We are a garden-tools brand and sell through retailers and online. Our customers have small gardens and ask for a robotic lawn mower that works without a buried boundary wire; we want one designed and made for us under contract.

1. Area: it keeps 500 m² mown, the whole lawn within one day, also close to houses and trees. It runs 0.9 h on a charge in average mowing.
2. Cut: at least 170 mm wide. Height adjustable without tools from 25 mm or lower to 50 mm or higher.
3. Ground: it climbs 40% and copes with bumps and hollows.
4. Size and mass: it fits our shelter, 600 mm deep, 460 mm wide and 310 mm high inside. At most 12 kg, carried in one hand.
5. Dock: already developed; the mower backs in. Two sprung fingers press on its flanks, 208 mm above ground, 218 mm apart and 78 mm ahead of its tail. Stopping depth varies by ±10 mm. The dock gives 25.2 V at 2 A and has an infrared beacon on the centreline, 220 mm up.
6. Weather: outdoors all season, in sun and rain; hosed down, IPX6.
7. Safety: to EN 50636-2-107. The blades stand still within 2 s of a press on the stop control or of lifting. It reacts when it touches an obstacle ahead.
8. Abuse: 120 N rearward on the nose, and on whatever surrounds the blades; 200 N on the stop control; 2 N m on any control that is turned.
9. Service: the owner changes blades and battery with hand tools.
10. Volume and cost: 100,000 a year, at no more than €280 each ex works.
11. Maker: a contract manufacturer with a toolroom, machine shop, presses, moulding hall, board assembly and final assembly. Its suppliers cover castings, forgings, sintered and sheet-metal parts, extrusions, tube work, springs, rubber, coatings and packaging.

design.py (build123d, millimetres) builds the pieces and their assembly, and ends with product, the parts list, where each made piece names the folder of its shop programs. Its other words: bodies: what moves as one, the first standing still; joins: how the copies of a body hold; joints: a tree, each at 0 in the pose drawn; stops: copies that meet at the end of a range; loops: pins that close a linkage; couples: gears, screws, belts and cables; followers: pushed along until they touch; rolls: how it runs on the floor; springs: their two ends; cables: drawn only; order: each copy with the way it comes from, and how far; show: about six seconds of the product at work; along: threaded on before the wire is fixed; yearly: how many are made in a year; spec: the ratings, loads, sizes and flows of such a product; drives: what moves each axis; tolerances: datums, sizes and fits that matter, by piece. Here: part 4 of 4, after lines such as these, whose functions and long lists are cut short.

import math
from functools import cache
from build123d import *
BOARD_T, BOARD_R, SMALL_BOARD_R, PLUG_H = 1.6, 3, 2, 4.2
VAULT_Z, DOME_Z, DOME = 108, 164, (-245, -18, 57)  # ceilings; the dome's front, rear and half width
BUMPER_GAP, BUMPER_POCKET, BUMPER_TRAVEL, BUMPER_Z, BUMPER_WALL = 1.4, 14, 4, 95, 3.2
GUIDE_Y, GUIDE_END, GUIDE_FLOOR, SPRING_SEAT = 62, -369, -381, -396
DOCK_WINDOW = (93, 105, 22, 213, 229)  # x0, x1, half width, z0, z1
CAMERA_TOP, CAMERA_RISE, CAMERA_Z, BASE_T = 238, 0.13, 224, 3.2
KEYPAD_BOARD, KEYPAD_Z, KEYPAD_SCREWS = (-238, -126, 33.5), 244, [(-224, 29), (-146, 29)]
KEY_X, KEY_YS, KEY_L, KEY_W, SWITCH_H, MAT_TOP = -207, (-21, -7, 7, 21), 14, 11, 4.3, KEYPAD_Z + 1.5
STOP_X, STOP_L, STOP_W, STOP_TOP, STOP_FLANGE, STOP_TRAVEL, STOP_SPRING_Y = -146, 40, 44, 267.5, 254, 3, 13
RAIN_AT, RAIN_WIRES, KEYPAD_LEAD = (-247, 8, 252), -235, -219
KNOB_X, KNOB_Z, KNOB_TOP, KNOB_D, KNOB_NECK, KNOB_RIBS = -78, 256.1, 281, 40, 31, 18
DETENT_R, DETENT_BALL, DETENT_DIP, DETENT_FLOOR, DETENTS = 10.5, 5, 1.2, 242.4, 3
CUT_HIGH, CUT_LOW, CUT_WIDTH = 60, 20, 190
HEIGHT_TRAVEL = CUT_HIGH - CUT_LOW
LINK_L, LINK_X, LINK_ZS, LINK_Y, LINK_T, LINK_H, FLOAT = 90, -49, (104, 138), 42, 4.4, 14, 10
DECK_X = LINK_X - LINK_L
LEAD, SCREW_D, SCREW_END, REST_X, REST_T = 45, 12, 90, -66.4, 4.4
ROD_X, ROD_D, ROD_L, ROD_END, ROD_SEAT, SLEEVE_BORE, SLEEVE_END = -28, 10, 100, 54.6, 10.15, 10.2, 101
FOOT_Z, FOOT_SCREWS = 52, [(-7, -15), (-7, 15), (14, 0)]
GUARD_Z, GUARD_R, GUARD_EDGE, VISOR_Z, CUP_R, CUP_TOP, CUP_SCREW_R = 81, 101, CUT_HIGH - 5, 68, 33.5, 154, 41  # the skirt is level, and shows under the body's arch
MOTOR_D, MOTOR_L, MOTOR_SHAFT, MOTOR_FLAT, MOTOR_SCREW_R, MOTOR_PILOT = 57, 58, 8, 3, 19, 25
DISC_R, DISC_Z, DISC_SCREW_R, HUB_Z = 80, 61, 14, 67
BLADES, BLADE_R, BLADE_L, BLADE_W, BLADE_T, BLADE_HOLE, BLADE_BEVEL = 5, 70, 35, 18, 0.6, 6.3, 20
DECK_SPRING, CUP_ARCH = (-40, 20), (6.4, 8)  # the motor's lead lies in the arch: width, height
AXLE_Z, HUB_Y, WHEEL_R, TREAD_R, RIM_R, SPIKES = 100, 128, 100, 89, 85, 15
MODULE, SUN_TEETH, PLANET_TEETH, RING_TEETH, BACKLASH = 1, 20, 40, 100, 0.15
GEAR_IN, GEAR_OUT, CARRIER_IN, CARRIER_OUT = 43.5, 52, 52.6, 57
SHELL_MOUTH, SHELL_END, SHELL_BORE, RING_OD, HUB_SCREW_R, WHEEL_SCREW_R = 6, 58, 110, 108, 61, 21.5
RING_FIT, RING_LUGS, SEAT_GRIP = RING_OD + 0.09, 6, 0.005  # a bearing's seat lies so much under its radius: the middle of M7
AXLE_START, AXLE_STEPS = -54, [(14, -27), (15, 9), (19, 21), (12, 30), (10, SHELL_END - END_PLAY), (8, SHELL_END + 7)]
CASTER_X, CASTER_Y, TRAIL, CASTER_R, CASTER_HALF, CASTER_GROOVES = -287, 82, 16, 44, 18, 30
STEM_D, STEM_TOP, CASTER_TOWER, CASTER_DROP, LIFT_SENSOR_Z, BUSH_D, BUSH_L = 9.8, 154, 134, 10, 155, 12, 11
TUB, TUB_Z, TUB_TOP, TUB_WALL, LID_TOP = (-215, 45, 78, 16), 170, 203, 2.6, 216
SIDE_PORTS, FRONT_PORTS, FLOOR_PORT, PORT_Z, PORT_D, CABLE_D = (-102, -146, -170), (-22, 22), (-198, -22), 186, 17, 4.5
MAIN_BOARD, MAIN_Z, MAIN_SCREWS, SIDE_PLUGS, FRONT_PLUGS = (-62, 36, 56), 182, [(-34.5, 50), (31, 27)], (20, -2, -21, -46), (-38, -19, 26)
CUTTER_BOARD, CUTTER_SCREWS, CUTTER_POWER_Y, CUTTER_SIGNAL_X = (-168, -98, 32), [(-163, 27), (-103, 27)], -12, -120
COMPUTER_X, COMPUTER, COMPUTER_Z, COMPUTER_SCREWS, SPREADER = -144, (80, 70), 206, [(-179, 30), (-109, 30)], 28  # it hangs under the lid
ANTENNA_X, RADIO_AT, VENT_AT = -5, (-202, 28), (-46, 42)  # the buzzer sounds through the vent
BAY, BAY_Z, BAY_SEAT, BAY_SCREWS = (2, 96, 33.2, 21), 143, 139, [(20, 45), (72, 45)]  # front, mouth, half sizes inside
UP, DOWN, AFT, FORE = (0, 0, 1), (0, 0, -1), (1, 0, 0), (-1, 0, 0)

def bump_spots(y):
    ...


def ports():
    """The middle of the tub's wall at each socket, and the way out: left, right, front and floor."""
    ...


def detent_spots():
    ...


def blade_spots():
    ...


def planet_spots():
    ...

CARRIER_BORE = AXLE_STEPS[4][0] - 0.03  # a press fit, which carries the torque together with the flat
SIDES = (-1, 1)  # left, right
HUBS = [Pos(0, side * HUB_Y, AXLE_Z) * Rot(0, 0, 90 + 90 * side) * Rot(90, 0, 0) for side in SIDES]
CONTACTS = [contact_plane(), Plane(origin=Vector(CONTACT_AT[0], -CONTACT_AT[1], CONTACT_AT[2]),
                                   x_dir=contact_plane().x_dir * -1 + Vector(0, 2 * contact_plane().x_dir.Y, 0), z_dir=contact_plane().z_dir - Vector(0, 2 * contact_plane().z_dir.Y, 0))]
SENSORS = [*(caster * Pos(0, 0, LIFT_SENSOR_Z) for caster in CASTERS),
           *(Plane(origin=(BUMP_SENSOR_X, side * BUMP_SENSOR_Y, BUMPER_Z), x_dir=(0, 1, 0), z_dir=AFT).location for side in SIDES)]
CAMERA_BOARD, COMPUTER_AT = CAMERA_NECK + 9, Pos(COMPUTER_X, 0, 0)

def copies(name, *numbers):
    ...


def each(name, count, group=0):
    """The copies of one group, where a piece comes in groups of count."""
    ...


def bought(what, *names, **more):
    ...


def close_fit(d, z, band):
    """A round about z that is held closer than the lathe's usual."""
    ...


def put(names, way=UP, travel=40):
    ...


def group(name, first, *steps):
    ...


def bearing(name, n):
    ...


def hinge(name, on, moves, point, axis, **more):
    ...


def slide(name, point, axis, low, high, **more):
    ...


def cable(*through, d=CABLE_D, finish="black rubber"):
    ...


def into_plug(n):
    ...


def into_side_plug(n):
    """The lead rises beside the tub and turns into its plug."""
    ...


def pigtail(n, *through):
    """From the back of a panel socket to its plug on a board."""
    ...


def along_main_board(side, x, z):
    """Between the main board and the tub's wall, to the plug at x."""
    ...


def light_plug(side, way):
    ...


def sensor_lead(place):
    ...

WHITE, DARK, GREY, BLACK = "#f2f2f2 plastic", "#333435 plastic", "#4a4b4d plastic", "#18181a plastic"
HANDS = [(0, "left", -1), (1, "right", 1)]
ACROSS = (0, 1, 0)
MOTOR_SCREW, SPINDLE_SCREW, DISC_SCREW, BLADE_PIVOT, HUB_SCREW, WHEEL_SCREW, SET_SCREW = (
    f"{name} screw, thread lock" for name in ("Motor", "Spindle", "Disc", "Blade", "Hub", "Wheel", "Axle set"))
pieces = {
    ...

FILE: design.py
    **bought("dual-band GNSS patch antenna 36 x 36 on a ground plane of 70", "Satellite antenna", material="ceramic", finish="#c8b48c plastic", grams=55),
    **bought("self-adhesive flexible antenna 48 x 14", "Radio antenna", material="PET", finish=BLACK, grams=1),
    **bought("infrared docking receiver 3.3 V with lead", "Dock receiver", material="PC", finish=BLACK, grams=2),
}

KNOB_TURN = HEIGHT_TRAVEL / LEAD * 360
bodies = {
    "chassis": ["Lower body-1"],
    "bumper": ["Bumper-1", *each("Bumper washer", 2), *each("Bumper screw", 2), *each("Bumper magnet", 2)],
    "stop key": ["Stop key-1", "Stop magnet-1"],
    "knob": ["Height knob-1", "Knob cap-1", "Knob screw-1", "Height screw-1", "Height screw clip-1", "Stop clip-1"],
    **{f"detent {n}": [f"Detent ball-{n}"] for n in range(1, DETENTS + 1)},
    "carriage": ["Height carriage-1", "Height nut-1", *each("Nut screw", 2), *each("Pivot screw", 4)], "lower link": ["Deck link-1"], "upper link": ["Deck link-2"],
    "deck": ["Motor cup-1", "Blade guard-1", "Cutter motor-1", *each("Side guard", 2), *each("Side guard screw", 4), *each("Guard screw", 4), *each(MOTOR_SCREW, 4), *each("Pivot screw", 4, 1)],
    "disc": ["Cutter rotor-1", "Disc hub-1", "Spindle washer-1", *each(SPINDLE_SCREW, 1), "Cutting disc-1", *each(DISC_SCREW, 4), *each("Blade insert", BLADES), *each(BLADE_PIVOT, BLADES)],
    **{f"blade {n}": [f"Blade-{n}"] for n in range(1, BLADES + 1)},
}
joints = [
    slide("bumper", (GUIDE_END, 0, BUMPER_Z), AFT, 0, BUMPER_TRAVEL),
    slide("stop key", (STOP_X, 0, STOP_FLANGE), DOWN, 0, STOP_TRAVEL),
    hinge("knob", "chassis", "knob", (KNOB_X, 0, KNOB_Z), UP, range=[0, KNOB_TURN], holds_by=["Detent ball-1", "Height knob-1"]),
    *[slide(f"detent {n}", (KNOB_X + x, y, KNOB_Z), UP, -DETENT_DIP - 0.1, 0) for n, (x, y) in enumerate(detent_spots(), 1)],
    slide("carriage", (ROD_X, 0, LINK_ZS[1]), UP, -HEIGHT_TRAVEL, 0),
    # The deck floats at every setting; at the highest few the dome ends its rise before the stop does
    hinge("float", "carriage", "upper link", (LINK_X, 0, LINK_ZS[1]), ACROSS, range=[0, FLOAT], holds_by="load", after={"knob": KNOB_TURN}),
    hinge("lower link", "carriage", "lower link", (LINK_X, 0, LINK_ZS[0]), ACROSS),
    hinge("deck", "upper link", "deck", (DECK_X, 0, LINK_ZS[1]), ACROSS),
    hinge("disc", "deck", "disc", (DECK_X, 0, HUB_Z), UP),
    *[hinge(f"blade {k + 1}", "disc", f"blade {k + 1}", (DECK_X + x, y, CUT_HIGH), UP) for k, (x, y) in enumerate(blade_spots())],
]
joins = [
    *[[f"{hand} {a}-1", f"{hand} {b}-1", "glue"] for hand in ("Left", "Right") for a, b in (("light bezel", "lens"), ("strip", "side panel"))],
    *[[f"{hand} {a}-1", b, "glue"] for hand in ("Left", "Right") for a, b in (("lens", "Shell-1"), ("contact holder", "Shell-1"), ("side panel", "Lower body-1"))],
    ["Charging contact-1", "Left contact holder-1", "glue"], ["Charging contact-2", "Right contact holder-1", "glue"],
    ["Dock window-1", "Shell-1", "glue"], ["Dock receiver-1", "Dock window-1", "glue"], ["Knob bush-1", "Shell-1", "glue"],
    ["Camera base-1", "Shell-1", "glue"], ["Camera bezel-1", "Camera housing-1", "glue"], ["Camera collar-1", "Camera housing-1", "glue"], ["Camera window-1", "Camera bezel-1", "glue"],
    *[[name, "Bumper-1", "glue"] for name in each("Bumper magnet", 2)], ["Stop magnet-1", "Stop key-1", "glue"],
    *[[name, "Console-1", "press"] for name in each("Rain electrode", 2)],
    *[[name, "Lid-1", "glue"] for name in ("Vent membrane-1", "Satellite antenna-1", *each("Radio antenna", 2))], ["Thermal pad-1", "Heat sink-1", "glue"],
    *[join for n in range(1, len(ports()) + 1) for join in ([f"Panel socket-{n}", "Electronics tub-1", "snap"], [f"Cable plug-{n}", f"Panel socket-{n}", "press"])],
    ["Battery socket-1", "Battery bay-1", "snap"], ["Knob cap-1", "Height knob-1", "snap"], *[[name, "Battery pack-1", "glue"] for name in each("Pack buffer", 2)],
    # The knurled inserts are pressed in hot, so that the disc flows round them
    *[[name, "Cutting disc-1", "press"] for name in each("Blade insert", BLADES)],
    *[[name, "Lower body-1", "press"] for name in each("Swivel bush", 4)],
]
couples = [{"follows": "carriage", "drive": "knob", "ratio": -LEAD / 360, "between": ["Height nut-1", "Height screw-1"], "unit": True}]
stops = [
    {"joint": "bumper", "at": 0, "between": ["Bumper washer-1", "Bumper frame-1"]}, {"joint": "bumper", "at": BUMPER_TRAVEL, "between": ["Bumper-1", "Bumper frame-1"]},
    {"joint": "stop key", "at": 0, "between": ["Stop key-1", "Console-1"]}, {"joint": "stop key", "at": STOP_TRAVEL, "between": ["Stop key-1", "Keypad-1"]},
    {"joint": "knob", "at": 0, "between": ["Height carriage-1", "Deck bracket-1"]}, {"joint": "knob", "at": KNOB_TURN, "between": ["Height nut-1", "Stop clip-1"]},
    {"joint": "float", "at": 0, "between": ["Deck link-2", "Height carriage-1"]}, {"joint": "float", "at": FLOAT, "between": ["Deck link-1", "Height carriage-1"]},
]
drives = [{"joint": "disc", "by": ["Cutter motor-1", "Cutter rotor-1"], "rated": 0.3, "peak": 0.5, "speed": 2800 * 6}]
groups, cables = [], []

for k, hand, side in HANDS:
    one = lambda name: f"{name}-{k + 1}"
    outward, inward, hub_point = (0, side, 0), (0, -side, 0), (0, side * HUB_Y, AXLE_Z)
    planets, pins, halves = each("Planet gear", 3, k), each("Planet pin", 3, k), each("Caster wheel half", 2, k)
    wheel, caster = f"{hand} wheel", f"{hand} caster"
    bodies |= {
        wheel: [*map(one, ("Hub shell", "Hub cover", "Ring gear", "Hub lip seal", "Hub O-ring", "Inner hub bearing outer ring", "Outer hub bearing outer ring",
                           "Rim", "Tyre", "Wheel cover", "Wheel ring", "Wheel cap")), *each(HUB_SCREW, 6, k), *each(WHEEL_SCREW, 4, k), *each("Cover screw", 3, k)],
        f"{hand} rotor": [one("Wheel motor rotor"), one("Sun gear"), *each("Rotor bearing outer ring", 2, k)],
        **{f"{hand} planet {n + 1}": [name] for n, name in enumerate(planets)},
        caster: [*map(one, ("Caster fork", "Caster stem", "Stem clip", "Lift magnet", "Caster pin", "Pin clip", "Inner spacer")),
                 *each("Outer spacer", 2, k), *each("Caster bearing inner ring", 2, k)],
        f"{caster} wheel": [*halves, *each("Caster bearing outer ring", 2, k)],
    }
    joints += [
        hinge(wheel, "chassis", wheel, hub_point, (0, -1, 0)), hinge(f"{hand} rotor", "chassis", f"{hand} rotor", hub_point, (0, -1, 0)),
        *[hinge(f"{hand} planet {n + 1}", "chassis", f"{hand} planet {n + 1}", (HUBS[k] * Pos(*spot, GEAR_OUT)).position, (0, -1, 0)) for n, spot in enumerate(planet_spots())],
        {"name": caster, "type": "turn-slide", "on": "chassis", "moves": caster, "at": [CASTER_X, side * CASTER_Y, VAULT_Z], "axis": list(UP), "range": [-CASTER_DROP, 0], "lifted": True},
        hinge(f"{caster} wheel", caster, f"{caster} wheel", (CASTER_X + TRAIL, side * CASTER_Y, CASTER_R), (0, -1, 0)),
    ]
    couples += [{"follows": f"{hand} planet {n + 1}", "drive": wheel, "ratio": RING_TEETH / PLANET_TEETH, "between": [name, one("Ring gear")]} for n, name in enumerate(planets)]
    couples += [{"follows": f"{hand} rotor", "drive": f"{hand} planet 1", "ratio": -PLANET_TEETH / SUN_TEETH, "between": [one("Sun gear"), planets[0]]}]
    stops += [{"joint": f"{caster}.slide", "at": 0, "between": [one("Caster fork"), f"Swivel bush-{2 * k + 1}"]},
              {"joint": f"{caster}.slide", "at": -CASTER_DROP, "between": [one("Stem clip"), f"Swivel bush-{2 * k + 2}"]}]
    drives += [{"joint": wheel, "by": [one("Wheel motor stator"), one("Wheel motor rotor")], "rated": 2.7, "peak": 6, "speed": 345}]
    joins += [[one(a), one(b), "press"] for a, b in (
        ("Wheel motor stator", "Axle"), ("Carrier", "Axle"), ("Sun gear", "Wheel motor rotor"), ("Ring gear", "Hub shell"), ("Hub lip seal", "Hub cover"),
        ("Inner hub bearing inner ring", "Axle"), ("Inner hub bearing outer ring", "Hub cover"), ("Outer hub bearing inner ring", "Axle"), ("Outer hub bearing outer ring", "Hub shell"),
        ("Axle cable seal", "Axle"), ("Tyre", "Rim"), ("Caster stem", "Caster fork"))]
    joins += [[name, one("Axle"), "press"] for name in each("Rotor bearing inner ring", 2, k)] + [[name, one("Wheel motor rotor"), "press"] for name in each("Rotor bearing outer ring", 2, k)]
    joins += [[name, one("Carrier"), "press"] for name in pins] + [[a, b, "press"] for a, b in zip(each("Caster bearing outer ring", 2, k), halves)]
    joins += [[*halves, "weld"], [one("Wheel ring"), one("Wheel cover"), "glue"], [one("Wheel cap"), one("Wheel cover"), "snap"], [one("Lift magnet"), one("Caster stem"), "glue"]]
    groups += [
        group(f"{hand} rotor", one("Wheel motor rotor"), put(bearing("Rotor bearing", 2 * k + 2), inward), put(bearing("Rotor bearing", 2 * k + 1), inward), put(one("Sun gear"), outward)),
        group(f"{hand} carrier", one("Carrier"), put(planets, inward), put(pins, inward)),
        group(f"{hand} hub shell", one("Hub shell"), put(one("Ring gear"), inward, 60), put(bearing("Outer hub bearing", k + 1), inward, 70)),
        group(f"{hand} hub cover", one("Hub cover"), put(one("Hub lip seal"), outward), put(bearing("Inner hub bearing", k + 1), outward), put(one("Hub O-ring"), outward)),
        group(f"{hand} hub drive", one("Axle"), put(one("Wheel motor stator"), outward, 60), put(f"@{hand} rotor", outward, 60), put(f"@{hand} carrier", outward),
              put(f"@{hand} hub shell", outward, 80), put(f"@{hand} hub cover", inward, 90), put(each(HUB_SCREW, 6, k), inward), put(one("Axle cable seal"), inward)),
        group(wheel, one("Rim"), put(one("Tyre"), outward, 70), put(one("Wheel cover"), outward), put(each("Cover screw", 3, k), outward), put(one("Wheel ring"), outward)),
        group(f"{caster} wheel", halves[0], put(halves[1], ACROSS), put(bearing("Caster bearing", 2 * k + 1), (0, -1, 0)), put(one("Inner spacer"), ACROSS),
              put(bearing("Caster bearing", 2 * k + 2), ACROSS), put(f"Outer spacer-{2 * k + 1}", (0, -1, 0)), put(f"Outer spacer-{2 * k + 2}", ACROSS)),
        group(caster, one("Caster fork"), put(one("Caster stem"), DOWN, 130), put(f"@{caster} wheel", DOWN, 70), put(one("Caster pin"), outward, 70), put(one("Pin clip"), (side, 0, 0), 25)),
    ]
    motor_port, _, loom_port = (len(SIDE_PORTS) * k + n for n in (1, 2, 3))
    cables += [
        cable(((0, side * (HUB_Y + 20.5), AXLE_Z + 8), (0, -side * 0.6, -0.8)), ((0, side * (HUB_Y + 4), AXLE_Z), inward), ((0, side * (HUB_Y + AXLE_START - 2), AXLE_Z), inward),
              ((2, side * 57, 115), UP), ((-6, side * 76, 134), (-0.6, side * 0.75, 0.25)), ((-80, side * 104, 146), (-0.9, side * 0.3, 0.3)), *into_side_plug(motor_port)),
        pigtail(motor_port, ((-90, side * 57, 192), AFT), *along_main_board(side, SIDE_PLUGS[0], 197)),
        cable(light_plug(side, 0), ((-226, side * 106, 138), (0.7, -side * 0.7, 0)), ((-190, side * 106, 142), (0.9, side * 0.3, 0.3)), *into_side_plug(loom_port)),
        pigtail(loom_port, ((-156, side * 55, 182), AFT), ((-112, side * 56, 180), AFT), *along_main_board(side, SIDE_PLUGS[3], 181)),
        cable(light_plug(side, 1), ((-232, side * 106, 143), (-0.5, -side * 0.85, 0)), ((-252, side * 92, 160), (-0.4, -side * 0.3, 0.85)), ((-266, side * 85, 174), FORE), sensor_lead(SENSORS[k]), d=3),
        cable(light_plug(side, -1), ((-258, side * 134, 142), (-0.8, side * 0.6, 0)), ((-345, side * 95, 130), (-0.6, -side * 0.7, -0.3)), ((-362, side * 50, 118), (0, -side * 0.6, -0.8)),
              sensor_lead(SENSORS[k + 2]), d=3),
        cable(((RAIN_AT[0], side * RAIN_AT[1], RAIN_AT[2] - 9), DOWN), ((-242, side * RAIN_AT[1], 238.5), AFT), ((RAIN_WIRES, side * RAIN_AT[1], KEYPAD_Z - BOARD_T), UP), d=1.2),
    ]

# Rails and what hangs on them. Every lead from outside ends in a sealed plug at the tub's wall.
#   21.6 V, 10 A  battery pack -> socket -> fuse on the main board -> motor switch -> two wheel bridges on the main board, and the cutter board
#                 cutter motor 4.9 A (8 A peak; 24 A for a tenth of a second as it is braked), each wheel motor 1.4 A (3 A peak);
#                 each motor's lead has three phases and five Hall wires
#   25.2 V, 2 A   dock -> charging contacts (left +, right -) -> diode, charge switch and shunt on the main board -> pack;
#                 the controller opens the switch when the pack is full, frozen or hot
#   5 V, 2 A      step-down converter on the main board -> vision computer and camera, light boards, Hall sensors, buzzer; the first key switches it on and off
#   3.3 V, 0.3 A  regulator on the main board -> controller, tilt sensor, keypad board, sensor boards, dock receiver
#   The stop key has two channels, and each trips a latch on the main board; so do both casters, if they hang for a quarter of a second.
#   Either latch brakes all three motors and opens the motor switch, without the controller, until the second key (start) is pressed.
TAIL_PORT, BATTERY_PORT, KEYPAD_PORT, CAMERA_PORT, CUTTER_PORT = 2, 5, 7, 8, 9
# The shell's three leads hang in loops, so that they are plugged while it is held 130 above its place.
tail_loop = [((30, -94, 186), (-0.85, 0, -0.5)), ((-50, -92, 124), FORE), ((-122, -104, 126), (-0.9, -0.2, 0.3)), *into_side_plug(TAIL_PORT)]
round_the_tail = [((84, -40, 200), (0, -1, 0)), ((82, -82, 196), (-0.5, -0.85, 0))]
nose_loop = lambda side, n: [((-318, side * 24, 156), DOWN), ((-294, side * 30, 122), AFT), ((-266, side * 24, 160), UP), into_plug(n)]
cables += [
    cable(((BAY[0] - 5, 10, BAY_Z), ACROSS), ((-8, 64, 150), (-0.3, 0.95, 0)), ((-40, 84, 156), FORE), ((-124, 100, 152), (-0.95, 0.3, 0)), *into_side_plug(BATTERY_PORT), finish="red rubber"),
    pigtail(BATTERY_PORT, ((-132, 55, 190), AFT), *along_main_board(1, SIDE_PLUGS[1], 192)),
    cable(((67, -96, 212), DOWN), ((54, -96, 198), FORE), *tail_loop, d=2, finish="red rubber"),
    cable(((67, 96, 212), DOWN), ((82, 82, 200), (0.5, -0.85, 0)), *round_the_tail, *tail_loop, d=2),
    cable(((DOCK_WINDOW[1] - 8, 0, 221), FORE), ((86, -14, 210), (-0.2, -0.8, -0.55)), *round_the_tail, *tail_loop, d=2),
    pigtail(TAIL_PORT, ((-132, -55, 190), AFT), *along_main_board(-1, SIDE_PLUGS[1], 192)),
    pigtail(TAIL_PORT, ((-120, -44, 196), (0.9, 0.4, 0)), ((-94, 0, 197), ACROSS), *along_main_board(1, SIDE_PLUGS[2], 186)),
    cable(((DECK_X - MOTOR_D / 2, 0, GUARD_Z + 4), FORE, "deck"), ((DECK_X - CUP_SCREW_R - 9, 0, GUARD_Z + 4), FORE, "deck"), ((-222, 24, 104), (-0.2, 0.2, 0.95)), ((-230, 0, 132), (0, -1, 0)),
          ((-226, -36, 112), (0.3, -0.2, -0.93)), ((-208, -32, 100), (0.9, 0.4, 0)), ((*FLOOR_PORT, 122), UP), into_plug(CUTTER_PORT)),
    pigtail(CUTTER_PORT, ((-192, -10, 192), (0.6, 0.8, 0)), ((CUTTER_BOARD[0], 0, PORT_Z), AFT)),
    cable(((CUTTER_BOARD[1], CUTTER_POWER_Y, PORT_Z), AFT), ((-86, -24, PORT_Z), (0.3, -0.95, 0)), ((MAIN_BOARD[0], FRONT_PLUGS[0], PORT_Z), AFT), d=3, finish="red rubber"),
    cable(((CUTTER_SIGNAL_X, -CUTTER_BOARD[2], PORT_Z), (0, -1, 0)), ((-100, -52, PORT_Z), (0.9, -0.4, 0)), *along_main_board(-1, SIDE_PLUGS[2], 186), d=3, finish="grey rubber"),
    cable(((KEYPAD_LEAD, 0, KEYPAD_Z - BOARD_T), DOWN), ((-236, -4, 225), (-0.95, -0.1, -0.3)), ((-296, -18, 192), (-0.8, -0.2, -0.55)), *nose_loop(-1, KEYPAD_PORT)),
    pigtail(KEYPAD_PORT, ((-170, -24, 197), AFT), ((-100, -22, 197), AFT), ((MAIN_BOARD[0], FRONT_PLUGS[1], PORT_Z), AFT)),
    cable(((CAMERA_BOARD + BOARD_T, 0, CAMERA_Z), AFT), ((-290, 0, 214), (0.3, 0, -0.95)), ((-296, 12, 186), (-0.6, 0.4, -0.7)), *nose_loop(1, CAMERA_PORT)),
    pigtail(CAMERA_PORT, ((-196, 16, 196), (0.4, -0.5, 0.75)), ((COMPUTER_X - COMPUTER[0] / 2, 8, COMPUTER_Z - 4), AFT)),
    cable(((COMPUTER_X + COMPUTER[0] / 2, 10, COMPUTER_Z - 4), AFT), ((-84, 46, 194), (0.7, 0.7, -0.2)), ((MAIN_BOARD[0], FRONT_PLUGS[2], PORT_Z), AFT), d=3, finish="grey rubber"),
    cable(((ANTENNA_X - 30, -18, 205), FORE), ((-80, -22, 203), FORE), ((COMPUTER_X + COMPUTER[0] / 2, -12, COMPUTER_Z - 4), FORE), d=1.8, finish="grey rubber"),
    *[cable(((RADIO_AT[0], side * 12, LID_TOP - 3.6), (0.5, 0, -0.85)), ((COMPUTER_X - COMPUTER[0] / 2, side * 14, COMPUTER_Z - 3), AFT), d=1.2, finish="grey rubber") for side in SIDES],
]


def plug_in(n):
    return put(f"Cable plug-{n}", ports()[n - 1][1], 12)


groups += [
    group("bumper", "Bumper-1", put(each("Bumper magnet", 2), AFT), put(each("Bumper spring", 2), AFT)),
    group("nose", "Bumper frame-1", put("@bumper", FORE, 120), put(each("Bumper washer", 2), AFT), put(each("Bumper screw", 2), AFT),
          put(copies("Sensor board", 3, 4), AFT), put(each("Sensor screw", 4, 1), AFT)),
    group("left trim", "Left side panel-1", put("Left strip-1", (0, -1, 0))), group("right trim", "Right side panel-1", put("Right strip-1", ACROSS)),
    group("battery bay", "Battery bay-1", put("Battery socket-1", AFT, 110)), group("battery", "Battery pack-1", put(each("Pack buffer", 2), AFT)),
    group("lid", "Lid-1", put(["Vent membrane-1", "Sink O-ring-1"]), put("Heat sink-1"), put(each("Sink screw", 6)), put(["Satellite antenna-1", *each("Radio antenna", 2), "Thermal pad-1"], DOWN),
          put("Vision computer-1", DOWN), put(each("Computer screw", 4), DOWN)),
    # The sockets' pigtails are plugged into the boards before the lid goes on; the shut tub is then tested for leaks.
    group("electronics", "Electronics tub-1", *[put(f"Panel socket-{n}", way, 15) for n, (_, way) in enumerate(ports(), 1)], put(["Main board-1", "Cutter board-1"]),
          put(each("Board screw", 8)), put(["Lid seal-1", "Chimney O-ring-1"]), put("@lid"), put(each("Lid screw", 12))),
    group("camera front", "Camera bezel-1", put("Camera window-1", FORE), put("Camera module-1", AFT), put(each("Module screw", 2), AFT)),
    group("camera", "Camera housing-1", put("@camera front", FORE), put("Camera collar-1")),
    group("stop key", "Stop key-1", put("Stop magnet-1", DOWN), put(each("Stop spring", 2), DOWN)),
    group("console", "Console-1", put(each("Rain electrode", 2)), put("@stop key", DOWN), put("Keypad-1", DOWN), put("Keypad board-1", DOWN), put(each("Keypad screw", 4), DOWN)),
    group("dock window", "Dock window-1", put("Dock receiver-1", FORE)),
    group("left light", "Left lens-1", put("Left light bezel-1")), group("right light", "Right lens-1", put("Right light bezel-1")),
    group("shell", "Shell-1", put("@left light", DOWN, 120), put("@right light", DOWN, 120),
          put(["Left contact holder-1", "Right contact holder-1"], DOWN), *[put(f"Charging contact-{k + 1}", CONTACTS[k].z_dir) for k in (0, 1)], put("@dock window", AFT),
          put(["Knob bush-1", "Camera base-1"]), put("@camera"), put("@console"), put([*each("Camera screw", 4), *each("Console screw", 4)], DOWN)),
    group("linkage", "Deck bracket-1", put("Height carriage-1", DOWN), put(["Height screw-1", "Height nut-1"], DOWN, 180), put(each("Nut screw", 2), DOWN),
          put(["Height screw clip-1", "Stop clip-1"], FORE, 25), put(each("Deck link", 2), FORE, 60),
          put("Motor cup-1", FORE, 90), put(copies("Pivot screw", 1, 3, 5, 7), (0, -1, 0)), put(copies("Pivot screw", 2, 4, 6, 8), ACROSS)),
    group("cutter", "Blade guard-1", put(["Cutter motor-1", "Cutter rotor-1"]), put(each(MOTOR_SCREW, 4), DOWN), put("Disc hub-1", DOWN), put("Spindle washer-1", DOWN), put(each(SPINDLE_SCREW, 1), DOWN)),
    group("disc", "Cutting disc-1", put(each("Blade insert", BLADES), DOWN), put(each("Blade", BLADES), DOWN), put(each(BLADE_PIVOT, BLADES), DOWN)),
]
order = [
    *groups, {"put": ["Lower body-1"]},
    put(copies("Swivel bush", 1, 3), DOWN, 80), put(copies("Swivel bush", 2, 4)), put("@left caster", DOWN, 130), put("@right caster", DOWN, 130),
    put(each("Stem clip", 2), (0, -1, 0), 25), put(each("Lift magnet", 2)), put([*each("Sensor board", 2), *each("Light board", 2)]), put([*each("Sensor screw", 4), *each("Light screw", 4)]),
    put("@left trim"), put("@right trim"), put("@nose", FORE, 140), put(each("Frame screw", 2)),
    put(each("Axle block", 2), UP, 130), *[put(f"@{hand} hub drive", (0, side, 0), 70) for _, hand, side in HANDS],
    put(each("Axle clip", 2), UP, 130), put(each(SET_SCREW, 2), UP, 130), put(each("Block screw", 8), UP, 130),
    put("@battery bay", UP, 130), put(each("Bay screw", 4), UP, 90), put("@electronics", UP, 70), put(each("Tub screw", 6), DOWN, 130),
    *[plug_in(n) for n in range(1, CUTTER_PORT)], put("@shell", UP, 130), put(each("Shell screw", 6), DOWN, 180),
    put("@linkage", DOWN, 230), put(each("Bracket screw", 4), DOWN, 120), put("Deck spring-1", FORE, 20),
    put("Guide rod-1", DOWN, 120), put("Rod foot-1", DOWN), put(each("Foot screw", len(FOOT_SCREWS)), DOWN),
    put(each("Detent spring", DETENTS)), put(each("Detent ball", DETENTS)), put("Height knob-1"), put("Knob screw-1"), put("Knob cap-1"),
    plug_in(CUTTER_PORT), put("@cutter", DOWN, 100), put(each("Guard screw", 4), DOWN), put("@disc", DOWN), put(each(DISC_SCREW, 4), DOWN),
    put(each("Side guard", 2), DOWN), put(each("Side guard screw", 4), DOWN),
    *[step for k, hand, side in HANDS for step in (put(f"@{hand} wheel", (0, side, 0), 70), put(each(WHEEL_SCREW, 4, k), (0, side, 0)), put(f"Wheel cap-{k + 1}", (0, side, 0)))],
    put("@battery", AFT, 110), put("Hatch gasket-1", AFT), put("Battery hatch-1", AFT), put(each("Hatch screw", 4), AFT),
]

product = {
    "name": "Wire-free robotic lawn mower",
    "yearly": 100000,
    "pieces": pieces,
    "bodies": bodies,
    "joins": joins,
    "joints": joints,
    "stops": stops,
    "couples": couples,
    "loops": [{"between": ["deck", "lower link"], "at": [DECK_X, 0, LINK_ZS[0]], "axis": list(ACROSS)}],
    "followers": [{"joint": f"detent {n}", "between": [f"Detent ball-{n}", "Height knob-1"], "toward": 1} for n in range(1, DETENTS + 1)],
    "springs": [
        *[{"copy": f"Bumper spring-{k + 1}", "from": ["bumper", [SPRING_SEAT, y, z]], "to": ["chassis", [GUIDE_FLOOR, y, z]]} for k, (y, z) in enumerate(bump_spots(GUIDE_Y))],
        *[{"copy": f"Stop spring-{k + 1}", "from": ["chassis", [STOP_X, side * STOP_SPRING_Y, MAT_TOP]], "to": ["stop key", [STOP_X, side * STOP_SPRING_Y, STOP_TOP - 4]]} for k, _, side in HANDS],
        *[{"copy": f"Detent spring-{n}", "from": ["chassis", [KNOB_X + x, y, DETENT_FLOOR]], "to": [f"detent {n}", [KNOB_X + x, y, KNOB_Z + DETENT_DIP - DETENT_BALL]]}
          for n, (x, y) in enumerate(detent_spots(), 1)],
        {"copy": "Deck spring-1", "from": ["deck", [DECK_X + DECK_SPRING[0], DECK_SPRING[1], GUARD_Z + 3]], "to": ["chassis", [DECK_X + DECK_SPRING[0], DECK_SPRING[1], DOME_Z]]},
    ],
    "drives": drives,
    "rolls": {"along": list(FORE), "wheels": [*[[f"{hand} wheel", f"Tyre-{k + 1}"] for k, hand, _ in HANDS], *[[f"{hand} caster wheel", *each("Caster wheel half", 2, k)] for k, hand, _ in HANDS]]},
    "cables": cables,
    "order": order,
    "show": [{"move": {"knob": KNOB_TURN / 2}, "seconds": 1.5}, {"light": True, "move": {"disc": -900, "roll": 250, "float": 6}, "seconds": 1.2, "steady": True},
             {"move": {"disc": -1800, "roll": 500, "float": 0}, "seconds": 1.2, "steady": True},
             {"move": {"bumper": BUMPER_TRAVEL, "disc": -2160}, "seconds": 0.5, "steady": True},
             {"move": {"bumper": 0, "disc": -3240, "roll": 250, "left caster.turn": 180, "right caster.turn": 180}, "seconds": 1.5, "steady": True},
             {"move": {"stop key": STOP_TRAVEL, "disc": -3400}, "seconds": 0.6}, {"move": {"stop key": 0}, "seconds": 0.4}],
    "tolerances": {
        "Hub shell": {"features": [close_fit(RING_OD, GEAR_OUT - 4, "JS7"), close_fit(22 - 2 * SEAT_GRIP, SHELL_END + 3.5, "JS7")]},
        "Hub cover": {"features": [close_fit(32 - 2 * SEAT_GRIP, 4.5, "JS7")]},
        "Carrier": {"features": [close_fit(CARRIER_BORE, CARRIER_OUT - 2, "JS7")]},
        "Axle": {"features": [close_fit(AXLE_STEPS[k][0], AXLE_STEPS[k][1] - along, "js6") for k, along in ((1, 4.5), (4, 23), (5, 3.5))]},
    },
    "spec": {
        "size": [525, 413, 281], "grams": 10500, "volts": 21.6, "watts": 50, "run_hours": 0.9, "use": "outdoor", "rpm": 2800,
        "ip": 66,  # IPX6: it has no rating for dust
        "work": [{"drive": "knob", "by": "hand", "out": "carriage", "travel": HEIGHT_TRAVEL, "newtons": 20}],
        "loads": [{"on": "Bumper-1", "newtons": 120, "way": list(AFT)}, {"on": "Blade guard-1", "newtons": 120, "way": list(AFT)},
                  {"joint": "stop key", "newtons": 200}, {"joint": "knob", "newton_metres": 2}],
    },
}
